**Product**
A self-centering precision machine vise on a swivel base, for small milling and drilling machines.

**Who and why**
- Small workshops put holes and slots on the middle of parts whose widths vary. With an ordinary vise they find the centre again for each part.
- This vise closes on one fixed centre, which stays put when the vise is turned.

**Use**
- 4 inch class: jaw faces 101.6 mm wide and at least 34 mm high.
- Opening from 0 to at least 90 mm, in no more than 15 turns of the hand drive.
- Centre constant within 0.05 mm over the whole opening.
- 5 kN of grip from a 200 N pull. The grip must stay when the hand lets go.
- Horizontal cutting forces up to 1.5 kN, along or across the jaws.
- A 300 N pull on the handle must damage nothing.
- Any angle through a full circle, read to 1 degree and locked firmly.
- Iron and steel chips and water-based coolant, daily.
- An ordinary workshop must be able to take up wear.

**Fit**
- Table 230 mm wide, with a middle T-slot 14 (DIN 650).
- The user supplies two M12 bolts, collar nuts 25 mm across and 18 mm high (DIN 6331), and two 14 mm tenons held by M6 screws.
- Headroom is short: the surface on which work rests is at most 85 mm above the table.
- Travel stops stick out of the table's front face, 45 mm below its top. The handle must pass over them.
- One person lifts it on and off: at most 18 kg.

**Business**
- About 1,500 a year, in batches.
- Middle price: cost matters, but accuracy sells it.
- The maker builds machine-tool accessories. It has no thread grinder and no budget for forging or die-casting dies.

# The design

**What the cut and the hand ask for**

A cut along the jaw faces is held only by friction on two faces. If these are smooth, with a friction of 0.15, 1.5 kN needs 1.5 / (2 × 0.15) = 5 kN of grip, the figure the brief asks for. For strength I take a 2 kN cut, which needs 6.7 kN, so every piece in the clamping path must carry 7 kN.

Work that slips can be thrown out, and on smooth faces 5 kN leaves no margin. So the inserts have upright teeth 2.5 mm apart, which mark finished parts; if a slip test confirms a friction of 0.3, they hold 2 × 0.3 × 5 = 3 kN, twice the cut.

**Two jaws, one centre**

Both jaws must move equally. A pinion between two racks does that, but it runs back when the hand lets go, so it needs a second device to hold the grip. I choose one lead screw with a left-hand thread at the crank end and a right-hand thread at the other. The two thrusts cancel inside the screw, so the clamping force doesn't reach its bearings.

The thread is Tr20 x 4. Its lead angle is atan(4 / (π × 18)) = 4 degrees, below the friction angle of about 7, so the grip stays. Each jaw travels 51 mm, which takes 12.75 turns. The other standard pitch at this size, 2 mm, would pull harder, but it needs 22.5 turns even for a 90 mm opening, against a limit of 15.

**The crank against the table**

The screw's axis lies 60.5 mm above the table. With the screw across the table, the crank arm runs 130 mm from the pivot and the table's edge is at 115, so the crank can swing past the edge. The stops below then limit its radius. At 92 mm, plus half of the 15 mm boss, it reaches 39 mm below the table top, inside the 45 allowed.

Now the force. A 200 N pull gives 18.4 N m. With oiled threads at 0.12, each newton of thrust takes 3.54 N mm for both threads together, so the screw carries 5.2 kN. The jaw is gripped 37 mm above the screw and tips on a slide 48 mm long, whose reactions lie about 32 mm apart. One reaction presses on the body's top; the other lifts, and 60 degree flanks double it. On well-oiled ways, at a friction of 0.08, that costs 0.08 × 3 × 37/32 = 28% of the grip and leaves about 4 kN. At 0.12 it would leave 3.7. For 5 kN the hand must pull 250 N, and for 7 kN, 350 N.

A crank of 115 mm would just meet the target on well-oiled ways, but it would reach 62 mm down and hit the stops. Raising the vise by 17 mm to let it pass puts the ways at 91 mm, against a limit of 85. Raising it until even the short crank clears the table altogether takes at least 39 mm, which puts the ways at 113, far over that limit; carrying the base's ring up that far also adds about 5 kg to shapes that already make about 12, which leaves little below the 18 kg limit. I keep the short crank, with its shortfall. A loose 140 mm lever must make the last pull, set on the square so that it swings above the table; 200 N on it gives 5.6 kN even at a friction of 0.12 on the ways. At 0.08, 300 N gives about 9.3 kN, for which the clamping path must be recalculated.

**Ways that hold the jaws down**

At 7 kN of grip the tipping reaction is 7 × 37/32 = 8.1 kN, upwards at the jaw's front. Square ways would need keeper strips below and a side adjustment as well. A 60 degree dovetail takes lift and side play with one gib, so I use that, 15 mm deep.

It pushes each wall of the body outwards with about 7 kN. The wall is 11.8 mm thick at its thinnest, beside the dovetail's root. Over the jaw's 48 mm the outward push and the lift together bring it to about 85 MPa on average, and to more at the jaw's front, beside a root radius of 2 mm. That is uncomfortable for grey iron, so the body is ductile iron GJS-600.

The gib is C45 at 45 HRC, 4.7 mm thick in a room that measures 4.76 square to the flank. Six M6 dog-point screws set it, and the wall backs it between them. The dogs sit in flat-bottomed seats, which stop it creeping or lifting.

The body is a channel open at both ends, so one cutter can run through both flanks in one set-up. Separate end plates close it. A notch 30 mm wide at each end of the floor lets chips and coolant fall outside the swivel face.

**Screw, jaws and plates**

The jaws are grey iron GJL-300, sand cast from one pattern and milled as mirror images, with the threaded lug in one piece with the block. When closed they still engage about nine turns, so 9.1 kN of thrust presses the flanks at about 9 MPa. Each carries an insert of O1 steel on two M6 screws and two 4 mm spring pins. Its teeth are milled first; then it is hardened, and their crests are ground level.

The screw is 42CrMo4. Its worst place is the inner end of the drive square, where a 350 N pull acts 64.5 mm further out. Counting only the 10 mm circle inside the square, bending is 230 MPa and shear 164, together 365 MPa, too much for plain C45 bar. The threads are cut on a lathe. Nitriding then hardens them with little distortion, so they need no thread grinding.

The jaws go on over the screw's ends, so its thrust collars must pass their 16 mm bores. They are 15.4 across and run in recesses of the end plates. The plates are ductile iron milled from bar, and serve as bearings without bushes. Each plate's inner face is ground to suit at assembly, which brings the jaws' centre over the pivot and leaves 0.02 mm of float. The same grinding takes up wear later.

**Turning all the way round**

Two curved slots would leave lands between them and stop short of a full circle. A circular T-slot of 57 mm radius has no ends. Two M12 bolts run in it and clamp the body's ears. At 40 N m each pulls about 17 kN, and 2 × 17 × 0.15 × 57 mm gives about 290 N m of hold. A 1.5 kN cut 100 mm from the pivot makes 150.

The bolts enter through a hole in the slot's floor at 52 degrees. The lips above it stay whole, so the vise locks at every angle. The ring is 146 mm across at the top, which spaces the degree lines 1.27 mm apart. With lines alone the tens would have to be counted, so figures 4 mm high are engraved below every tenth line.

The base is sand cast iron. Cut from a solid block, it would start at about 12 kg of steel, some three times its finished mass. Two open slots take the table bolts, and their seats are sunk 5 mm, so the body swings over the nuts with 20 mm of room. A keyway for the tenons lines the scale's zero up with the table.

The crank is investment cast in 42CrMo4 with its grip fixed, so there is no handle spindle to fit. Screws, nuts, washers and pins are bought.

**Assembly**

The lock bolts go up through the base and round the slot. Each jaw gets its insert and pins, then the jaws are threaded on the screw equally far from its middle. Screw and jaws slide into the body from one end, followed by the gib and its screws. The end plates are ground to suit and fitted, and the gib is set over the whole travel and locked. The body is lowered on the pivot, washers and nuts go on, and the crank slips on last.

**Check against the brief**

- Jaw faces: met, 101.6 wide and 38.1 high.
- Opening and turns: met, 0 to 102 mm in 12.75 turns.
- Centre within 0.05 mm: to be tested on gauge blocks, also with the vise turned, as the pivot has 0.04 mm of play.
- 5 kN from 200 N: missed, about 4 kN; it takes 250 N.
- Grip stays: met at rest, by the lead angle; under the cutter's vibration it is to be tested.
- 1.5 kN cuts: to be tested, along and across the jaws. Along them, the 4 kN from a 200 N pull holds 2 × 0.3 × 4 = 2.4 kN if the slip test confirms the teeth's friction; at 0.15 it would hold only 1.2 kN.
- 300 N pull: not yet shown when clamping with the crank; the drive is sized at 350 N, but the peak stresses in the body's wall at the jaw's front, and at the sharp inner end of the drive square, must be worked out before release; on the lever, 300 N turns the screw harder than that, which is still to be calculated; forcing the jaws open against the end plates is to be tested.
- Full circle, 1 degree, firm lock: met, the lock by calculation; it turns and locks all round, and the scale has a line for each degree and figures at every tenth.
- Chips and coolant: to be tested.
- Wear: partly met, by gib, inserts and end plates; worn threads can't be taken up and need a new screw or jaws.
- Table fit: met, with slots 15 wide and a keyway of 14.
- Work surface: met, 74 mm.
- Handle over the stops: met by the crank, 39 mm down, but the 6 mm left is too little for fingers round the grip, so the buyer must say how far the stops stick out; the lever would strike them, so it works only above the table.
- Mass: met; I allow for 15.4 kg, and the finished shapes add up to about 12.
- Price: not costed.

Weak spots remain. The crank turns freely only where it overhangs the table. Elsewhere it has about 250 degrees of swing and must be reseated on the square; to cure that, the missing lever must have a ratchet. A table bolt may stand only 2 mm above its nut, so the instructions must give its length. A lock nut slackened by more than about 2.9 turns lets its bolt sink into the entry hole, which still needs a plug.

The model that follows still has no lever, and that holds up its release: the lever's shape and the clamping path at 9.3 kN must be worked out first. For worn threads, would a spare screw and pair of jaws do, or must the threads be adjustable, at a higher price?

design.py (build123d, millimetres) builds the pieces and their assembly, and ends with product, the parts list, where each made piece names the folder of its shop programs. Its other words: bodies: what moves as one, the first standing still; joins: how the copies of a body hold; joints: a tree, each at 0 in the pose drawn; after: joints that move first; holds_by: the pair that keeps a setting, or hand, or load; stops: copies that meet at the end of a range; couples: gears, screws, belts and cables; order: each copy with the way it comes from, and how far; show: about six seconds of the product at work; stands: false if it is held, hung or bolted down; mounted: what a wall, door or bench holds; comes_out: pulls right out; edge: stands at a table's edge; yearly: how many are made in a year; spec: the ratings, loads, sizes and flows of such a product; turn: leaves its place by turning; lead: screwed in along its way.

FILE: design.py
"""Self-centering machine vise, 4 inch, on a graduated swivel base."""
from math import asin, atan2, cos, degrees, radians, sin, sqrt, tan

from build123d import *


BREAK = 0.4  # broken edges
PLAY = 0.04  # running fits
M6, M6_CORE, M6_CLEAR, M6_SINK = 6, 5, 6.6, 11
M6_SCREW_L, M6_TAP_L, M6_DRILL_L = 16, 16, 20
DRILL_POINT = 118

# Swivel base
FLANGE_W, FLANGE_R, FLANGE_H = 170, 130, 14  # two arcs make the pointed oval
FLANGE_EDGE_R, DRAFT = 2, 1.5
SLOT_W = 15  # for M12 bolts in a table's T-slot 14, DIN 650
SLOT_Y = 92  # centre of the slot's round end
SEAT_D, SEAT_DEPTH = 26, 5  # sunk so that the body swings over M12 flange nuts, DIN 6331
KEYWAY_W, KEYWAY_DEPTH, TENON_Y = 14, 4, 35  # for two screwed tenons that line the scale's zero up with a T-slot 14
RING_R, RING_FOOT_R, RING_BLEND_R, BASE_H = 73, 77, 1.2, 29
PIVOT_D, PIVOT_H = 25, 9
BOLT_R = 57  # radius of the lock bolts and their circular T-slot
THROAT_W, LIP_H, ROOM_W, ROOM_H = 14, 10, 22, 10.5  # T-slot
ENTRY_D, ENTRY_ANGLE = 27, 52  # lets the bolt heads in from below, clear of the usual settings
TICK_ANGLE, TICK_DEPTH = 60, 0.3  # engraved vee lines
TICK_L = {10: 8.5, 5: 7.5, 1: 5}  # length of every tenth, fifth and single degree
FIGURE_W, FIGURE_H, FIGURE_LINE = 1.8, 3.5, 0.5  # between the strokes' middles, and the strokes' width
FIGURE_DROP, FIGURE_PITCH = 11.5, 2.3  # middle of the figures, down the ring's side from its top; degrees from figure to figure
FIGURES = ["01540", "15", "453201", "4532310", "42351", "542310", "540132", "451", "2354013", "015423"]  # strokes of 0 to 9 between six points, numbered in pairs from the bottom up

# Body
BODY_L, BODY_W, BODY_H = 200, 86, 45
EAR_H = 15
EAR_BLEND_R = 4.5  # where the ears meet the sides
EAR_HOLE_D = 13
INDEX_L, INDEX_DEPTH = 7, 0.25
WAY_W, WAY_H, WAY_ANGLE = 48, 15, 60  # dovetail: mouth, depth, flank
WAY_LAND = 1  # takes the knife edges off the way's mouth
WAY_ROOT_R = 2
CHANNEL_W = 46
FLOOR_H = 14
DRAIN_W, DRAIN_Y = 30, 91  # chips and coolant leave through a notch at each end of the floor; centre of its round end
AXIS_H = 31.5  # lead screw above the body's underside
GIB_SCREWS, GIB_PITCH, GIB_SCREW_DROP, GIB_SCREW_L = 6, 32.5, 6.5, 25
FLANK = 1 / tan(radians(WAY_ANGLE))  # a flank moves out so far for each mm down

# Gib
GIB_ROOM, GIB_T, GIB_DROP = 5.5, 4.7, 0.5  # the gib nearly fills its room, so that the wall backs it between the screws
GIB_H, GIB_LAND = 12, 0.6  # depth, and the lands on its two sharp edges
GIB_L = BODY_L - 0.4
DOG_D, DOG_L = 4, 3  # the set screws' dog points, ISO 4028, hold the gib down against the jaws' lift
SPOT_D, SPOT_DEPTH = DOG_D + 0.1, 1.5  # their flat-bottomed seats
GIB_PLAY = 0.02  # oil film at the fixed flank when the gib is set

# End plates
PLATE_T, PLATE_H, PLATE_DROP = 10, 42.5, 1
PLATE_SCREW_X, PLATE_SCREW_H, PLATE_SINK_L = 35, 23, 7.5
RECESS_D, RECESS_DEPTH = 18, 1  # its floor takes the screw's thrust collar
OIL_W, OIL_DEPTH, OIL_Y = 2, 0.5, 7.5  # a groove that leads oil over that floor to the journal

# Lead screw: Tr20x4, ISO 2904
THREAD_D, LEAD, THREAD_ANGLE = 20, 4, 30
ROOT_D, NUT_BORE_D, NUT_ROOT_D, GROOVE_TIP = 15.5, 16, 20.5, 1.4
NECK_D, NECK_L = 15, 16
JOURNAL_D, END_CHAMFER = 12, 0.8
SQUARE, SQUARE_CHAMFER = 10, 1.5
COLLAR_D, COLLAR_L = 15.4, 2  # plain, nitrided thrust collars, over which the jaws' threads pass
CENTRE_D = 4  # mouth of the 60 degree centre holes
RELIEF_L, RELIEF_DEPTH, RELIEF_R = 2, 0.3, 0.4  # run-out for the grinding wheel at each collar
# Each plate's inner face is ground to suit at assembly: that brings the jaws' centre over the pivot and sets the float, and later takes up wear
END_FLOAT = 0.02
SHOULDER_Y = BODY_L / 2 + RECESS_DEPTH - END_FLOAT / 2

# Jaws and inserts
GAP = 37
JAW_W, JAW_L, JAW_H, JAW_CHAMFER = 95, 38, 38.5, 8.5
LEDGE_L, LEDGE_H = 10, 4.5
SLIDE_H, SLIDE_LAND, LUG_W, LUG_DROP = 14, 2.5, 40, 16
NUT_MOUTH_D = 21  # countersinks at both ends of the thread
INSERT_W, INSERT_H, INSERT_T, INSERT_CHAMFER = 101.6, 38.1, 11, 1
INSERT_SCREW_X, INSERT_PIN_X = 30, 40
INSERT_SINK_L, SINK_R = 7, 0.5  # the counterbores' floors
TOOTH_PITCH, TOOTH_LAND, TOOTH_GROOVES = 2.5, 0.2, 39  # upright 90 degree grooves leave teeth against slip along the jaws
PIN_D, PIN_L, PIN_WALL, PIN_CHAMFER, PIN_SLOT, PIN_SUNK = 4, 20, 0.8, 0.75, 0.5, 0.5  # ISO 8752: 4.4 to 4.6 across when free, drawn squeezed
PIN_HOLE_L = 12

# Crank
CRANK_R, ARM_Y, ARM_T, ARM_EDGE_R = 92, 130, 6.5, 1.5
ARM_ROOT_D, HUB_D, HUB_BLEND_R = 26.5, 19, 2
HUB_L, SOCKET, SOCKET_R, SOCKET_PILOT_D, SOCKET_MOUTH_D = 15, SQUARE + 0.2, 1.2, 10.5, 13
BOSS_D, BOSS_L, BOSS_BLEND_R, GRIP_TIP_R = 15, 19, 3, 3.5
GRIP_NECK_D, GRIP_NECK_Y, GRIP_D, GRIP_Y, GRIP_L = 9, 28, 15, 50, 70  # from the arm's inner face

# Lock bolts
M12, M12_PITCH, BOLT_L, BOLT_CHAMFER = 12, 1.75, 40, 1.2
BOLT_THREAD_L, HEAD_D, HEAD_FLATS, HEAD_H, HEAD_ROOT_R = 22, 26, 20, 7, 0.8
HEAD_CHAMFER = 1.5  # lifts a slack bolt over the entry's rim
WASHER_D, WASHER_BORE, WASHER_T = 24, 13, 2.5

# Places that follow from the sizes
WAY_Z = BODY_H - AXIS_H  # the ways above the screw's axis
AXIS_Z = BASE_H + AXIS_H
JAW_BACK = INSERT_T + JAW_L
INSERT_Z = WAY_Z + LEDGE_H + INSERT_H / 2
SLIDE_FAR, SLIDE_NEAR = -WAY_W / 2 + GIB_PLAY, WAY_W / 2 - GIB_ROOM
GIB_YS = [(i - (GIB_SCREWS - 1) / 2) * GIB_PITCH for i in range(GIB_SCREWS)]
GIB_BACK = WAY_W / 2 - GIB_ROOM + GIB_SCREW_DROP * FLANK + GIB_T / cos(radians(90 - WAY_ANGLE))
PLATE_TOP = WAY_Z - PLATE_DROP
SCREW_REAR, SCREW_FRONT = -BODY_L / 2 - PLATE_T, ARM_Y + ARM_T
SQUARE_L = HUB_L + ARM_T - (SOCKET_MOUTH_D - JOURNAL_D + PLAY) / 2  # its shoulder meets the socket's countersink
NUT_PHASE = (LEAD / 2 - GAP / 2) % LEAD  # times the jaws' threads to the screw's
RING_LEAN = degrees(atan2(RING_FOOT_R - RING_R, BASE_H - FLANGE_H))
TIP_Y = sqrt((FLANGE_R - FLANGE_EDGE_R) ** 2 - (FLANGE_R - FLANGE_W / 2 + SLOT_W / 2 + FLANGE_EDGE_R) ** 2) + FLANGE_EDGE_R  # the flange's rounded tips
CLOSED, OPEN = -GAP / 2, BODY_L / 2 - JAW_BACK - GAP / 2


def blind_hole(d, depth):
    """A drilled hole from z = 0 down, with the drill's point."""
    with BuildPart(mode=Mode.PRIVATE) as hole:
        with BuildSketch(Plane.XZ):
            Polygon((0, 0), (0, -depth - d / 2 / tan(radians(DRILL_POINT / 2))), (d / 2, -depth), (d / 2, 0), align=None)
        revolve(axis=Axis.Z)
    return hole.part


def tapped_m6():
    """A blind M6 hole from z = 0 down."""
    with BuildPart(mode=Mode.PRIVATE) as hole:
        add(blind_hole(M6_CORE, M6_DRILL_L))
        Cylinder(M6 / 2, M6_TAP_L, align=(Align.CENTER, Align.CENTER, Align.MAX))
    return hole.part


def countersink(d):
    """A 90 degree cone from z = 0 down."""
    with BuildPart(mode=Mode.PRIVATE) as cone:
        Cone(0, d / 2, d / 2, align=(Align.CENTER, Align.CENTER, Align.MAX))
    return cone.part


def thread_turn(floor_d, mouth_d, left):
    """One turn of a trapezoidal groove about Z, starting on +X."""
    half = GROOVE_TIP / 2 + abs(mouth_d - floor_d) / 2 * tan(radians(THREAD_ANGLE / 2))
    with BuildPart(mode=Mode.PRIVATE) as turn:
        with BuildLine() as path:
            Helix(LEAD, LEAD, floor_d / 2, lefthand=left)
        with BuildSketch(Plane.XZ):
            Polygon((floor_d / 2, -GROOVE_TIP / 2), (mouth_d / 2, -half), (mouth_d / 2, half), (floor_d / 2, GROOVE_TIP / 2), align=None)
        sweep(path=path.line, is_frenet=True)
    return turn.part


def tick(length):
    """A line of the scale on the ring's +X side."""
    lean, half = radians(RING_LEAN), 2 * TICK_DEPTH * tan(radians(TICK_ANGLE / 2))
    with BuildPart(mode=Mode.PRIVATE) as line:
        with BuildSketch(Plane.XY.offset(BASE_H)):
            Polygon((RING_R - TICK_DEPTH, 0), (RING_R + TICK_DEPTH, -half), (RING_R + TICK_DEPTH, half), align=None)
        extrude(amount=length, dir=(sin(lean), 0, -cos(lean)))
    return line.part


def figure(strokes):
    """A figure of the scale on the ring's +X side."""
    lean = radians(RING_LEAN)
    side = Plane((RING_R + FIGURE_DROP * sin(lean), 0, BASE_H - FIGURE_DROP * cos(lean)), x_dir=(0, 1, 0), z_dir=(cos(lean), 0, sin(lean)))
    points = [((int(p) % 2 - 0.5) * FIGURE_W, (int(p) // 2 - 1) * FIGURE_H / 2) for p in strokes]
    with BuildPart(mode=Mode.PRIVATE) as engraving:
        with BuildSketch(side):
            for (x1, y1), (x2, y2) in zip(points, points[1:]):
                with Locations(((x1 + x2) / 2, (y1 + y2) / 2)):
                    Rectangle(abs(x2 - x1) + FIGURE_LINE, abs(y2 - y1) + FIGURE_LINE)
        extrude(amount=TICK_DEPTH, both=True)
    return engraving.part


def flange_outline():
    with BuildSketch(mode=Mode.PRIVATE) as oval:
        with Locations((FLANGE_W / 2 - FLANGE_R, 0)):
            Circle(FLANGE_R)
        with Locations((FLANGE_R - FLANGE_W / 2, 0)):
            Circle(FLANGE_R, mode=Mode.INTERSECT)
    return oval.sketch


def make_flange():
    """The base's flange as cast: two drafted arcs with a rounded top edge."""
    with BuildPart(mode=Mode.PRIVATE) as flange:
        for side, mode in ((1, Mode.ADD), (-1, Mode.INTERSECT)):
            with BuildPart(mode=Mode.PRIVATE) as disc:
                Cone(FLANGE_R, FLANGE_R - FLANGE_H * tan(radians(DRAFT)), FLANGE_H, align=(Align.CENTER, Align.CENTER, Align.MIN))
                fillet(disc.edges().sort_by(Axis.Z)[-1], FLANGE_EDGE_R)
            with Locations(Location((side * (FLANGE_R - FLANGE_W / 2), 0), 90 - side * 90)):
                add(disc.part, mode=mode)
    return flange.part


def make_base():
    lip_z = BASE_H - LIP_H
    ticks = {step: tick(length) for step, length in TICK_L.items()}
    figures = [figure(strokes) for strokes in FIGURES]
    with BuildPart() as base:
        add(make_flange())
        with Locations((0, 0, FLANGE_H)):
            Cone(RING_FOOT_R, RING_R, BASE_H - FLANGE_H, align=(Align.CENTER, Align.CENTER, Align.MIN))
        fillet(base.edges().filter_by(GeomType.CIRCLE).filter_by(lambda e: abs(e.radius - RING_FOOT_R) < 0.1), RING_BLEND_R)
        with Locations((0, 0, BASE_H)):
            Cylinder((PIVOT_D - PLAY) / 2, PIVOT_H, align=(Align.CENTER, Align.CENTER, Align.MIN))
        chamfer(base.edges().sort_by(Axis.Z)[-1], END_CHAMFER)
        # Circular T-slot and the bolts' way in
        with BuildSketch(Plane.XZ):
            with Locations((BOLT_R, lip_z)):
                Rectangle(THROAT_W, LIP_H, align=(Align.CENTER, Align.MIN))
                Rectangle(ROOM_W, ROOM_H, align=(Align.CENTER, Align.MAX))
        revolve(axis=Axis.Z, mode=Mode.SUBTRACT)
        with PolarLocations(BOLT_R, 1, start_angle=ENTRY_ANGLE):
            Cylinder(ENTRY_D / 2, lip_z - ROOM_H + 1, align=(Align.CENTER, Align.CENTER, Align.MIN), mode=Mode.SUBTRACT)
        # Open slots for the table bolts, with rounded tips and sunk seats
        with BuildSketch() as slots:
            with PolarLocations(FLANGE_R, 2, start_angle=90):
                SlotCenterToCenter(2 * (FLANGE_R - SLOT_Y), SLOT_W)
                Rectangle(2 * (FLANGE_R - TIP_Y), 2 * SLOT_W)
            fillet([v for v in slots.vertices() if abs(abs(v.Y) - TIP_Y) < 0.1 and abs(v.X) < SLOT_W - 1], FLANGE_EDGE_R)
        extrude(amount=FLANGE_H, mode=Mode.SUBTRACT)
        with Locations((0, 0, FLANGE_H)), PolarLocations(SLOT_Y, 2, start_angle=90):
            Cylinder(SEAT_D / 2, 2 * SEAT_DEPTH, mode=Mode.SUBTRACT)
        # Keyway from slot to slot, and the threads for the tenons
        Box(KEYWAY_W, 2 * SLOT_Y, 2 * KEYWAY_DEPTH, mode=Mode.SUBTRACT)
        with Locations(*[Location((0, y, KEYWAY_DEPTH), (180, 0, 0)) for y in (-TENON_Y, TENON_Y)]):
            add(tapped_m6(), mode=Mode.SUBTRACT)
        # Degree scale
        add([Rot(Z=a) * ticks[next(step for step in TICK_L if a % step == 0)] for a in range(360)], mode=Mode.SUBTRACT)
        add([Rot(Z=a + (i - (len(str(a)) - 1) / 2) * FIGURE_PITCH) * figures[int(digit)] for a in range(0, 360, 10) for i, digit in enumerate(str(a))], mode=Mode.SUBTRACT)
    return base.part


def make_body():
    way_floor = BODY_H - WAY_H
    with BuildPart() as body:
        with BuildSketch() as plan:
            Rectangle(BODY_W, BODY_L)
            Circle(RING_R)
            fillet([v for v in plan.vertices() if abs(abs(v.X) - BODY_W / 2) < 0.1 and abs(v.Y) < RING_R], EAR_BLEND_R)
        extrude(amount=EAR_H)
        Box(BODY_W, BODY_L, BODY_H, align=(Align.CENTER, Align.CENTER, Align.MIN))
        chamfer(body.edges().group_by(Axis.Z)[-1], BREAK)
        # Dovetail way over the channel for the jaws' lugs
        with BuildSketch(Plane.XZ) as way:
            with Locations((0, way_floor)):
                Trapezoid(WAY_W + 2 * WAY_H * FLANK, WAY_H, WAY_ANGLE, align=(Align.CENTER, Align.MIN))
                Rectangle(WAY_W + 2 * WAY_LAND * FLANK, WAY_H, align=(Align.CENTER, Align.MIN))
                Rectangle(CHANNEL_W, way_floor - FLOOR_H, align=(Align.CENTER, Align.MAX))
            fillet([way.vertices().sort_by(Axis.X)[i] for i in (0, -1)], WAY_ROOT_R)
        extrude(amount=BODY_L / 2, both=True, mode=Mode.SUBTRACT)
        with BuildSketch():
            with PolarLocations(BODY_L / 2, 2, start_angle=90):
                SlotCenterToCenter(BODY_L - 2 * DRAIN_Y, DRAIN_W)
        extrude(amount=FLOOR_H, mode=Mode.SUBTRACT)
        Hole(PIVOT_D / 2, PIVOT_H + 1)
        chamfer(body.faces().sort_by(Axis.Z)[0].inner_wires()[0].edges(), END_CHAMFER)
        with PolarLocations(BOLT_R, 2):
            Hole(EAR_HOLE_D / 2)
        with Locations(*[Location((BODY_W / 2, y, BODY_H - GIB_SCREW_DROP), (0, 90, 0)) for y in GIB_YS]):
            Cylinder(M6 / 2, BODY_W / 2, align=(Align.CENTER, Align.CENTER, Align.MAX), mode=Mode.SUBTRACT)
        with Locations(*[Location((x, end * BODY_L / 2, PLATE_SCREW_H), (-90 * end, 0, 0)) for x in (-PLATE_SCREW_X, PLATE_SCREW_X) for end in (-1, 1)]):
            add(tapped_m6(), mode=Mode.SUBTRACT)
        # Index line for the scale
        with BuildSketch():
            with Locations((RING_R, 0)):
                RegularPolygon(INDEX_DEPTH, 4)
        extrude(amount=INDEX_L, mode=Mode.SUBTRACT)
    return body.part


def jaw_section():
    """The outline of block, dovetail and lug about the screw's axis, from the far top corner round."""
    land_z, slide_z, out = WAY_Z - SLIDE_H + SLIDE_LAND, WAY_Z - SLIDE_H, (SLIDE_H - SLIDE_LAND) * FLANK
    far, near = ([(s * JAW_W / 2, WAY_Z + JAW_H), (s * JAW_W / 2, WAY_Z), (x, WAY_Z), (x + s * out, land_z), (x + s * out, slide_z), (s * LUG_W / 2, slide_z), (s * LUG_W / 2, -LUG_DROP)]
                 for s, x in ((-1, SLIDE_FAR), (1, SLIDE_NEAR)))
    return far + near[::-1]


def make_jaw(end):
    """end is 1 at the crank and -1 at the rear. The origin lies on the screw's axis, in the gripping plane."""
    seat = Plane((0, end * INSERT_T, INSERT_Z), x_dir=(1, 0, 0), z_dir=(0, -end, 0))
    turn = thread_turn(NUT_ROOT_D, NUT_BORE_D - 0.5, left=end > 0)
    with BuildPart() as jaw:
        with BuildSketch(Plane.XZ.offset(-end * JAW_BACK)):
            Polygon(*jaw_section(), align=None)
        extrude(amount=end * (JAW_L + LEDGE_L))
        chamfer(jaw.edges().filter_by(Axis.X).group_by(Axis.Z)[-1].sort_by(Axis((0, 0, 0), (0, end, 0)))[-1], JAW_CHAMFER)
        chamfer(jaw.edges().filter_by(Axis.Y).group_by(Axis.Z)[-1], BREAK)
        # Seat and ledge for the insert
        with BuildSketch(seat):
            Rectangle(INSERT_W, INSERT_H)
        extrude(amount=LEDGE_L, mode=Mode.SUBTRACT)
        with Locations(seat):
            with GridLocations(2 * INSERT_SCREW_X, 0, 2, 1):
                add(tapped_m6(), mode=Mode.SUBTRACT)
            with GridLocations(2 * INSERT_PIN_X, 0, 2, 1):
                add(blind_hole(PIN_D, PIN_HOLE_L), mode=Mode.SUBTRACT)
        # Thread in the lug
        Cylinder(NUT_BORE_D / 2, 3 * JAW_BACK, rotation=(90, 0, 0), mode=Mode.SUBTRACT)
        with Locations(Location((0, end * (INSERT_T - LEDGE_L), 0), (90 * end, 0, 0)), Location((0, end * JAW_BACK, 0), (-90 * end, 0, 0))):
            add(countersink(NUT_MOUTH_D), mode=Mode.SUBTRACT)
        with Locations(*[Location((0, end * (NUT_PHASE + (i - 0.5) * LEAD) - LEAD / 2, 0), (-90, 0, 0)) for i in range(-1, JAW_BACK // LEAD + 2)]):
            add(turn, mode=Mode.SUBTRACT)
    return jaw.part


def make_front_jaw():
    return make_jaw(1)


def make_rear_jaw():
    return make_jaw(-1)


def make_insert():
    """The gripping face is z = 0."""
    with BuildPart() as insert:
        Box(INSERT_W, INSERT_H, INSERT_T, align=(Align.CENTER, Align.CENTER, Align.MAX))
        chamfer(insert.edges().filter_by(Axis.Z), INSERT_CHAMFER)
        with GridLocations(2 * INSERT_SCREW_X, 0, 2, 1):
            CounterBoreHole(M6_CLEAR / 2, M6_SINK / 2, INSERT_SINK_L)
        fillet(insert.edges().filter_by(GeomType.CIRCLE).group_by(Axis.Z)[1].group_by(SortBy.RADIUS)[-1], SINK_R)
        with GridLocations(2 * INSERT_PIN_X, 0, 2, 1):
            Hole(PIN_D / 2)
        # Teeth
        half = (TOOTH_PITCH - TOOTH_LAND) / 2
        with BuildSketch(Plane.XZ):
            with GridLocations(TOOTH_PITCH, 0, TOOTH_GROOVES, 1):
                Polygon((-half, 0), (0, -half), (half, 0), align=None)
        extrude(amount=INSERT_H, both=True, mode=Mode.SUBTRACT)
    return insert.part


def half_profile(end, tip, lead_in):
    """(radius, z) from the neck to one end of the lead screw."""
    r, neck_r, collar_r, journal_r, collar_y = THREAD_D / 2, NECK_D / 2, COLLAR_D / 2, (JOURNAL_D - PLAY) / 2, SHOULDER_Y - COLLAR_L
    points = [(neck_r, NECK_L / 2), (r, NECK_L / 2 + r - neck_r), (r, collar_y - r + collar_r), (collar_r, collar_y), (collar_r, SHOULDER_Y),
              (journal_r - RELIEF_DEPTH, SHOULDER_Y), (journal_r - RELIEF_DEPTH, SHOULDER_Y + RELIEF_L / 2), (journal_r, SHOULDER_Y + RELIEF_L),
              (journal_r, abs(tip) - lead_in), (journal_r - lead_in, abs(tip)), (CENTRE_D / 2, abs(tip)), (0, abs(tip) - CENTRE_D / 2 / tan(radians(30)))]
    return [(radius, end * z) for radius, z in points]


def make_lead_screw():
    with BuildPart() as screw:
        with BuildSketch(Plane.XZ) as profile:
            Polygon(*half_profile(-1, SCREW_REAR, END_CHAMFER)[::-1], *half_profile(1, SCREW_FRONT, SQUARE_CHAMFER), align=None)
            fillet([v for v in profile.vertices() if abs(abs(v.Y) - SHOULDER_Y) < 0.1 and v.X < JOURNAL_D / 2], RELIEF_R)
        revolve(axis=Axis.Z)
        for end in (-1, 1):
            turn = thread_turn(ROOT_D, THREAD_D + 0.5, left=end > 0)
            with Locations(*[(0, 0, end * (i + 0.5) * LEAD - LEAD / 2) for i in range(1, BODY_L // 2 // LEAD + 1)]):
                add(turn, mode=Mode.SUBTRACT)
        with BuildSketch(Plane.XY.offset(SCREW_FRONT)):
            Circle(THREAD_D / 2)
            Rectangle(SQUARE, SQUARE, mode=Mode.SUBTRACT)
        extrude(amount=-SQUARE_L, mode=Mode.SUBTRACT)
    return screw.part


def make_end_plate():
    """The origin is the bore's centre in the outer face; +Y is up."""
    with BuildPart() as plate:
        with Locations((0, PLATE_TOP)):
            Box(BODY_W, PLATE_H, PLATE_T, align=(Align.CENTER, Align.MAX, Align.MAX))
        chamfer(plate.edges().filter_by(Axis.Z) + plate.edges().group_by(Axis.Z)[-1], BREAK)
        Hole(JOURNAL_D / 2)
        with Locations((0, 0, -PLATE_T)):
            Cylinder(RECESS_D / 2, 2 * RECESS_DEPTH, mode=Mode.SUBTRACT)
        with BuildSketch(Plane.XY.offset(-PLATE_T)):
            SlotCenterPoint((0, JOURNAL_D / 2), (0, OIL_Y), OIL_W)
        extrude(amount=RECESS_DEPTH + OIL_DEPTH, mode=Mode.SUBTRACT)
        with Locations((0, PLATE_SCREW_H - AXIS_H)), GridLocations(2 * PLATE_SCREW_X, 0, 2, 1):
            CounterBoreHole(M6_CLEAR / 2, M6_SINK / 2, PLATE_SINK_L)
    return plate.part


def gib_section():
    """(x, z) with the back on z = 0 and the line of the set screws at x = 0."""
    lean = radians(90 - WAY_ANGLE)
    top, bottom = -(GIB_SCREW_DROP - GIB_DROP) / cos(lean), (GIB_H + GIB_DROP - GIB_SCREW_DROP) / cos(lean)
    upper_land, lower_land = top - (GIB_T - GIB_LAND) * FLANK, bottom - GIB_LAND * FLANK
    return [(top, 0), (upper_land, GIB_LAND - GIB_T), (upper_land, -GIB_T), (bottom - GIB_T * FLANK, -GIB_T), (lower_land, -GIB_LAND), (lower_land, 0)]


def make_gib():
    with BuildPart() as gib:
        with BuildSketch(Plane.XZ):
            Polygon(*gib_section(), align=None)
        extrude(amount=GIB_L / 2, both=True)
        with Locations(*[Location((0, y, 0), (0, 90 - WAY_ANGLE, 0)) for y in GIB_YS]):
            Cylinder(SPOT_D / 2, 2 * SPOT_DEPTH, mode=Mode.SUBTRACT)
    return gib.part


def make_crank_casting():
    """The hub's axis is Y; the arm's inner face is y = 0."""
    lean = degrees(asin((ARM_ROOT_D - BOSS_D) / 2 / CRANK_R))
    with BuildPart(mode=Mode.PRIVATE) as crank:
        # Tapered arm, which runs into the boss
        with BuildSketch(Plane.XZ):
            with BuildLine():
                low = CenterArc((0, 0), ARM_ROOT_D / 2, 180 - lean, 180 + 2 * lean)
                high = CenterArc((0, CRANK_R), BOSS_D / 2 - 0.3, lean, 180 - 2 * lean)
                Line(low @ 1, high @ 0)
                Line(high @ 1, low @ 0)
            make_face()
        extrude(amount=-ARM_T)
        fillet(crank.edges().filter_by(Axis.Y, reverse=True), ARM_EDGE_R)
        # Hub
        with BuildSketch():
            with BuildLine():
                blend = RadiusArc((HUB_D / 2, -HUB_BLEND_R), (HUB_D / 2 + HUB_BLEND_R, 0), HUB_BLEND_R)
                Polyline(blend @ 1, (0, 0), (0, -HUB_L), (HUB_D / 2, -HUB_L), blend @ 0)
            make_face()
        revolve(axis=Axis.Y)
        # Boss and bulb grip
        with BuildSketch(Plane.XY.offset(CRANK_R)) as grip:
            with BuildLine():
                bulb = Spline((GRIP_NECK_D / 2 + 1, BOSS_L), (GRIP_NECK_D / 2, GRIP_NECK_Y), (GRIP_D / 2, GRIP_Y), (GRIP_TIP_R, GRIP_L - GRIP_TIP_R / 2), tangents=[(-0.3, 1), (0, 1), (0, 1), (-0.7, 1)])
                tip = TangentArc((0, GRIP_L), bulb @ 1, tangent=(1, 0))
                Polyline(tip @ 0, (0, 0), (BOSS_D / 2, 0), (BOSS_D / 2, BOSS_L), bulb @ 0)
            make_face()
            fillet(grip.vertices().group_by(Axis.X)[-1], ARM_EDGE_R)
        revolve(axis=Axis((0, 0, CRANK_R), (0, 1, 0)))
        fillet(crank.edges().filter_by(GeomType.CIRCLE).filter_by_position(Axis.Y, ARM_T - 0.1, ARM_T + 0.1).sort_by(Axis.Z)[-1], BOSS_BLEND_R)
    return crank.part


def make_crank():
    with BuildPart() as crank:
        add(make_crank_casting())
        with BuildSketch(Plane.XZ):
            RectangleRounded(SOCKET, SOCKET, SOCKET_R)
            Circle(SOCKET_PILOT_D / 2)
        extrude(amount=HUB_L, both=True, mode=Mode.SUBTRACT)
        with Locations(Location((0, -HUB_L, 0), (90, 0, 0))):
            add(countersink(SOCKET_MOUTH_D), mode=Mode.SUBTRACT)
    return crank.part


def make_lock_bolt():
    """The origin is under the head, whose flats look along X."""
    with BuildPart() as bolt:
        Cylinder(HEAD_D / 2, HEAD_H, align=(Align.CENTER, Align.CENTER, Align.MAX))
        chamfer(bolt.edges().sort_by(Axis.Z)[0], HEAD_CHAMFER)
        Box(HEAD_FLATS, HEAD_D, 2 * HEAD_H, mode=Mode.INTERSECT)
        Cylinder(M12 / 2, BOLT_L, align=(Align.CENTER, Align.CENTER, Align.MIN))
        fillet(bolt.edges().filter_by(GeomType.CIRCLE).sort_by(SortBy.RADIUS)[:2].sort_by(Axis.Z)[0], HEAD_ROOT_R)
        chamfer(bolt.edges().sort_by(Axis.Z)[-1], BOLT_CHAMFER)
    return bolt.part


def make_cap_screw():
    """ISO 4762 M6"""
    with BuildPart() as screw:
        Cylinder(5, M6, align=(Align.CENTER, Align.CENTER, Align.MIN))
        Cylinder(M6 / 2, M6_SCREW_L, align=(Align.CENTER, Align.CENTER, Align.MAX))
        chamfer([screw.edges().sort_by(Axis.Z)[i] for i in (0, -1)], 0.5)
        with BuildSketch(Plane.XY.offset(M6)):
            RegularPolygon(5 / 2, 6, major_radius=False)
        extrude(amount=-3.3, mode=Mode.SUBTRACT)
    return screw.part


def make_set_screw():
    """ISO 4028 M6"""
    with BuildPart() as screw:
        Cylinder(M6 / 2, GIB_SCREW_L - DOG_L, align=(Align.CENTER, Align.CENTER, Align.MAX))
        chamfer(screw.edges().filter_by(GeomType.CIRCLE), 0.6)
        Cylinder(DOG_D / 2, GIB_SCREW_L, align=(Align.CENTER, Align.CENTER, Align.MAX))
        with BuildSketch():
            RegularPolygon(3 / 2, 6, major_radius=False)
        extrude(amount=-3.5, mode=Mode.SUBTRACT)
    return screw.part


def make_nut(d, flats, height):
    """ISO 4032"""
    with BuildPart() as nut:
        with BuildSketch(Plane.XZ):
            corner = 0.2 * flats * tan(radians(30))
            Polygon((d / 2, 0), (0.48 * flats, 0), (0.68 * flats, corner), (0.68 * flats, height - corner), (0.48 * flats, height), (d / 2, height), align=None)
        revolve(axis=Axis.Z)
        with BuildSketch():
            RegularPolygon(flats / 2, 6, major_radius=False)
        extrude(amount=height, mode=Mode.INTERSECT)
    return nut.part


def make_washer():
    """ISO 7089 M12"""
    with BuildPart() as washer:
        Cylinder(WASHER_D / 2, WASHER_T, align=(Align.CENTER, Align.CENTER, Align.MIN))
        Hole(WASHER_BORE / 2)
    return washer.part


def make_spring_pin():
    with BuildPart() as pin:
        with Locations((0, 0, -PIN_L / 2)):
            Cylinder(PIN_D / 2, PIN_L)
            chamfer(pin.edges().filter_by(GeomType.CIRCLE), PIN_CHAMFER, PIN_WALL / 2)
            Hole(PIN_D / 2 - PIN_WALL)
        with Locations((0, -PIN_D / 2, -PIN_L / 2)):
            Box(PIN_SLOT, PIN_D, PIN_L, mode=Mode.SUBTRACT)
    return pin.part


if __name__ == "__main__":
    insert, plate, cap_screw, pin, set_screw = make_insert(), make_end_plate(), make_cap_screw(), make_spring_pin(), make_set_screw()
    bolt, washer, gib_nut, swivel_nut = make_lock_bolt(), make_washer(), make_nut(M6, 10, 5.2), make_nut(M12, 18, 10.8)
    faces = [Location((0, end * GAP / 2, AXIS_Z + INSERT_Z), (90 * end, 0, 0)) for end in (1, -1)]
    ends = [Location(Plane((0, end * (BODY_L / 2 + PLATE_T), AXIS_Z), x_dir=(-end, 0, 0), z_dir=(0, end, 0))) for end in (1, -1)]
    gib_z = BASE_H + BODY_H - GIB_SCREW_DROP
    assembly = Compound(children=[
        Location() * make_base(),  # Swivel base-1
        Pos(0, 0, BASE_H) * make_body(),  # Body-1
        Pos(0, GAP / 2, AXIS_Z) * make_front_jaw(),  # Front jaw-1
        Pos(0, -GAP / 2, AXIS_Z) * make_rear_jaw(),  # Rear jaw-1
        *[face * insert for face in faces],  # Jaw insert
        *[face * Pos(x, 0, -INSERT_SINK_L) * cap_screw for face in faces for x in (-INSERT_SCREW_X, INSERT_SCREW_X)],  # Insert screw
        *[face * Pos(x, 0, -PIN_SUNK) * pin for face in faces for x in (-INSERT_PIN_X, INSERT_PIN_X)],  # Insert pin
        Location((0, 0, AXIS_Z), (-90, 0, 0)) * make_lead_screw(),  # Lead screw-1
        ends[0] * plate,  # Front end plate-1
        ends[1] * plate,  # Rear end plate-1
        *[end * Pos(x, PLATE_SCREW_H - AXIS_H, -PLATE_SINK_L) * cap_screw for end in ends for x in (-PLATE_SCREW_X, PLATE_SCREW_X)],  # End plate screw
        Location((GIB_BACK, 0, gib_z), (0, WAY_ANGLE, 0)) * make_gib(),  # Gib-1
        *[Location((GIB_BACK - SPOT_DEPTH + GIB_SCREW_L, y, gib_z), (0, 90, 0)) * set_screw for y in GIB_YS],  # Gib screw
        *[Location((BODY_W / 2, y, gib_z), (0, 90, 0)) * gib_nut for y in GIB_YS],  # Gib nut
        *[Pos(x, 0, BASE_H - LIP_H) * bolt for x in (BOLT_R, -BOLT_R)],  # Lock bolt
        *[Pos(x, 0, BASE_H + EAR_H) * washer for x in (BOLT_R, -BOLT_R)],  # Swivel washer
        *[Location((x, 0, BASE_H + EAR_H + WASHER_T), 10) * swivel_nut for x in (BOLT_R, -BOLT_R)],  # Swivel nut
        Pos(0, ARM_Y, AXIS_Z) * make_crank(),  # Crank-1
    ])


def copies(piece, *numbers):
    return [f"{piece}-{n}" for n in numbers]


def jaw_steps(jaw, n, end):
    """The insert, its screws and its pins go on from the gripping side."""
    way = {"from": [0, -end, 0], "travel": 30}
    return [{"put": [jaw]}, {"put": [f"Jaw insert-{n}"], **way}, {"put": copies("Insert screw", 2 * n - 1, 2 * n), **way}, {"put": copies("Insert pin", 2 * n - 1, 2 * n), **way}]


COLOUR = "#6b655b paint"  # ways, seats, bores and the scale are masked and stay bright; one finish a piece
TURN = 360 / LEAD  # degrees of the crank for each mm of a jaw
SLACK = 120  # degrees by which the swivel nuts are undone
NUT_OFF = 8 * 360  # eight turns take a swivel nut off its bolt
LOCKS = [("near", 1, BOLT_R), ("far", 2, -BOLT_R)]
NUT_Z = BASE_H + EAR_H + WASHER_T
SIX = range(1, GIB_SCREWS + 1)
product = {
    "name": "Self-centering machine vise, 4 inch, with swivel base",
    "yearly": 1500,
    "pieces": {
        "Swivel base": {"folder": "base", "material": "cast iron", "finish": COLOUR},
        "Body": {"folder": "body", "material": "ductile iron GJS-600", "finish": COLOUR},
        "Front jaw": {"folder": "front_jaw", "material": "cast iron GJL-300", "finish": COLOUR},
        "Rear jaw": {"folder": "rear_jaw", "material": "cast iron GJL-300", "finish": COLOUR},
        "Jaw insert": {"folder": "insert", "material": "tool steel O1", "finish": "ground steel"},
        "Lead screw": {"folder": "lead_screw", "material": "alloy steel 42CrMo4", "finish": "steel"},
        "Front end plate": {"folder": "end_plate", "material": "ductile iron GJS-600", "finish": COLOUR},
        "Rear end plate": {"folder": "end_plate", "material": "ductile iron GJS-600", "finish": COLOUR},
        "Gib": {"folder": "gib", "material": "steel C45", "finish": "ground steel"},
        "Crank": {"folder": "crank", "material": "alloy steel 42CrMo4", "finish": COLOUR},
        "Lock bolt": {"folder": "lock_bolt", "material": "steel C45", "finish": "blackened steel",
                      "threads": [{"male": True, "d": M12, "pitch": M12_PITCH, "from": [0, 0, BOLT_L], "to": [0, 0, BOLT_L - BOLT_THREAD_L]}]},
        "Insert screw": {"bought": "ISO4762 M6x16", "finish": "blackened steel"},
        "End plate screw": {"bought": "ISO4762 M6x16", "finish": "blackened steel"},
        "Insert pin": {"bought": "slotted spring pin ISO 8752 4 x 20, heavy duty, 11.24 kN", "material": "spring steel", "finish": "oiled spring steel", "grams": 1.2},
        "Gib screw": {"bought": "socket set screw with dog point ISO 4028 M6 x 25, 45H", "material": "alloy steel 42CrMo4", "finish": "blackened steel", "grams": 4,
                      "threads": [{"male": True, "d": M6, "pitch": 1, "from": [0, 0, 0], "to": [0, 0, DOG_L - GIB_SCREW_L]}]},
        "Gib nut": {"bought": "ISO4032 M6", "finish": "blackened steel"},
        "Swivel washer": {"bought": "ISO7089 M12", "finish": "zinc steel"},
        "Swivel nut": {"bought": "ISO4032 M12", "finish": "blackened steel"},
    },
    "bodies": {
        "base": ["Swivel base-1"],
        "body": ["Body-1", "Front end plate-1", "Rear end plate-1", "Gib-1", *copies("End plate screw", 1, 2, 3, 4), *copies("Gib screw", *SIX), *copies("Gib nut", *SIX),
                 *copies("Swivel washer", 1, 2)],
        "near bolt": ["Lock bolt-1"],
        "far bolt": ["Lock bolt-2"],
        "near nut": ["Swivel nut-1"],
        "far nut": ["Swivel nut-2"],
        "screw": ["Lead screw-1"],
        "crank": ["Crank-1"],
        "front jaw": ["Front jaw-1", "Jaw insert-1", *copies("Insert screw", 1, 2), *copies("Insert pin", 1, 2)],
        "rear jaw": ["Rear jaw-1", "Jaw insert-2", *copies("Insert screw", 3, 4), *copies("Insert pin", 3, 4)],
    },
    "joins": [[pin, seat, "press"] for n, jaw in ((1, "Front jaw-1"), (2, "Rear jaw-1")) for pin in copies("Insert pin", 2 * n - 1, 2 * n) for seat in (jaw, f"Jaw insert-{n}")],
    "joints": [
        {"name": "swivel", "type": "hinge", "on": "base", "moves": "body", "at": [0, 0, BASE_H], "axis": [0, 0, 1],
         "after": {"near lock": SLACK, "far lock": SLACK}, "holds_by": ["Lock bolt-1", "Swivel base-1"]},
        # A bolt hangs in its nut, and drops to the slot's floor when that is off
        *[{"name": f"{side} bolt", "type": "slide", "on": "body", "moves": f"{side} bolt", "at": [x, 0, BASE_H], "axis": [0, 0, 1], "range": [HEAD_H - ROOM_H, 0],
           "after": {f"{side} lock": NUT_OFF}, "holds_by": [f"Lock bolt-{n}", f"Swivel nut-{n}"]} for side, n, x in LOCKS],
        *[{"name": f"{side} lock", "type": "screw", "on": f"{side} bolt", "moves": f"{side} nut", "at": [x, 0, NUT_Z], "axis": [0, 0, 1], "pitch": M12_PITCH,
           "range": [0, NUT_OFF], "comes_out": True} for side, n, x in LOCKS],
        # The self-locking threads hold the grip; the gib, which its screws press against both jaws, holds the idle crank
        {"name": "crank", "type": "hinge", "on": "body", "moves": "screw", "at": [0, 0, AXIS_Z], "axis": [0, 1, 0], "range": [CLOSED * TURN, OPEN * TURN],
         "holds_by": ["Gib-1", "Rear jaw-1"]},
        {"name": "crank off", "type": "slide", "on": "screw", "moves": "crank", "at": [0, ARM_Y, AXIS_Z], "axis": [0, 1, 0], "range": [0, SQUARE_L], "comes_out": True},
        {"name": "front jaw", "type": "slide", "on": "body", "moves": "front jaw", "at": [0, GAP / 2, AXIS_Z], "axis": [0, 1, 0], "range": [CLOSED, OPEN]},
        {"name": "rear jaw", "type": "slide", "on": "body", "moves": "rear jaw", "at": [0, -GAP / 2, AXIS_Z], "axis": [0, -1, 0], "range": [CLOSED, OPEN]},
    ],
    "couples": [
        {"follows": "front jaw", "drive": "crank", "ratio": 1 / TURN, "between": ["Front jaw-1", "Lead screw-1"], "left": True},
        {"follows": "rear jaw", "drive": "crank", "ratio": 1 / TURN, "between": ["Rear jaw-1", "Lead screw-1"]},
    ],
    "stops": [
        {"joint": "crank", "at": CLOSED * TURN, "between": ["Jaw insert-1", "Jaw insert-2"]},
        {"joint": "crank", "at": OPEN * TURN, "between": ["Rear jaw-1", "Rear end plate-1"]},  # the front jaw meets its plate with it
        {"joint": "crank off", "at": 0, "between": ["Crank-1", "Lead screw-1"]},
        *[{"joint": f"{side} bolt", "at": at, "between": [f"Lock bolt-{n}", "Swivel base-1"]} for side, n, x in LOCKS for at in (HEAD_H - ROOM_H, 0)],
    ],
    "order": [
        {"put": ["Swivel base-1"]},
        {"put": ["Lock bolt-1"], "turn": {"at": [0, 0, 0], "axis": [0, 0, 1], "angle": ENTRY_ANGLE}, "from": [0, 0, -1], "travel": 65},
        {"put": ["Lock bolt-2"], "turn": {"at": [0, 0, 0], "axis": [0, 0, 1], "angle": ENTRY_ANGLE - 180}, "from": [0, 0, -1], "travel": 65},
        {"group": "vise", "steps": [
            {"put": ["Body-1"]},
            {"group": "jaws", "steps": [
                {"put": ["Lead screw-1"]},
                {"group": "front", "steps": jaw_steps("Front jaw-1", 1, 1)},
                {"put": ["@front"], "from": [0, 1, 0], "travel": 124, "lead": -LEAD, "at": [0, 0, AXIS_Z]},
                {"group": "rear", "steps": jaw_steps("Rear jaw-1", 2, -1)},
                {"put": ["@rear"], "from": [0, -1, 0], "travel": 96, "lead": LEAD, "at": [0, 0, AXIS_Z]}]},
            {"put": ["@jaws"], "from": [0, 1, 0], "travel": 220},
            {"put": ["Gib-1"], "from": [0, -1, 0], "travel": 215},
            {"put": copies("Gib screw", *SIX), "from": [1, 0, 0], "travel": 30},
            {"put": ["Front end plate-1"], "from": [0, 1, 0], "travel": 45},
            {"put": copies("End plate screw", 1, 2), "from": [0, 1, 0], "travel": 30},
            {"put": ["Rear end plate-1"], "from": [0, -1, 0], "travel": 20},
            {"put": copies("End plate screw", 3, 4), "from": [0, -1, 0], "travel": 30},
            {"put": copies("Gib nut", *SIX), "from": [1, 0, 0], "travel": 15}]},
        {"put": ["@vise"], "from": [0, 0, 1], "travel": 40},
        {"put": copies("Swivel washer", 1, 2), "path": [[0, 0, 16]]},
        {"put": copies("Swivel nut", 1, 2), "path": [[0, 0, 14]]},
        {"put": ["Crank-1"], "from": [0, 1, 0], "travel": 30},
    ],
    "show": [
        {"move": {"crank": OPEN * TURN}, "seconds": 1.8},
        {"move": {"crank": CLOSED * TURN}, "seconds": 2.4},
        {"move": {"near lock": SLACK, "far lock": SLACK}, "seconds": 0.4},
        {"move": {"swivel": 30}, "seconds": 1},
        {"move": {"near lock": 0, "far lock": 0}, "seconds": 0.4},
    ],
    "stands": False,
    "mounted": ["Swivel base-1"],
    "edge": [0, 1, 120],  # the crank swings below the base, so it overhangs the table
    "spec": {
        "grams": 15400,
        "mates": [["Swivel base-1", "open slots for two table bolts"], ["Swivel base-1", "keyway 14 for two tenons"]],  # the T-slot 14, its M12 bolts and its tenons belong to the machine
        "work": [{"drive": "crank", "by": "arm", "out": "rear jaw", "travel": 50.8, "newtons": 5000}],  # with the slides' friction 5 kN takes 250 N on the crank; 200 N gives 4 kN
        "loads": [{"joint": "crank", "newtons": 350}, {"on": "Jaw insert-1", "newtons": 7000, "way": [0, 1, 0]}, {"on": "Jaw insert-2", "newtons": 7000, "way": [0, -1, 0]},
                  {"on": "Jaw insert-1", "newtons": 2000, "way": [1, 0, 0]}],
    },
}
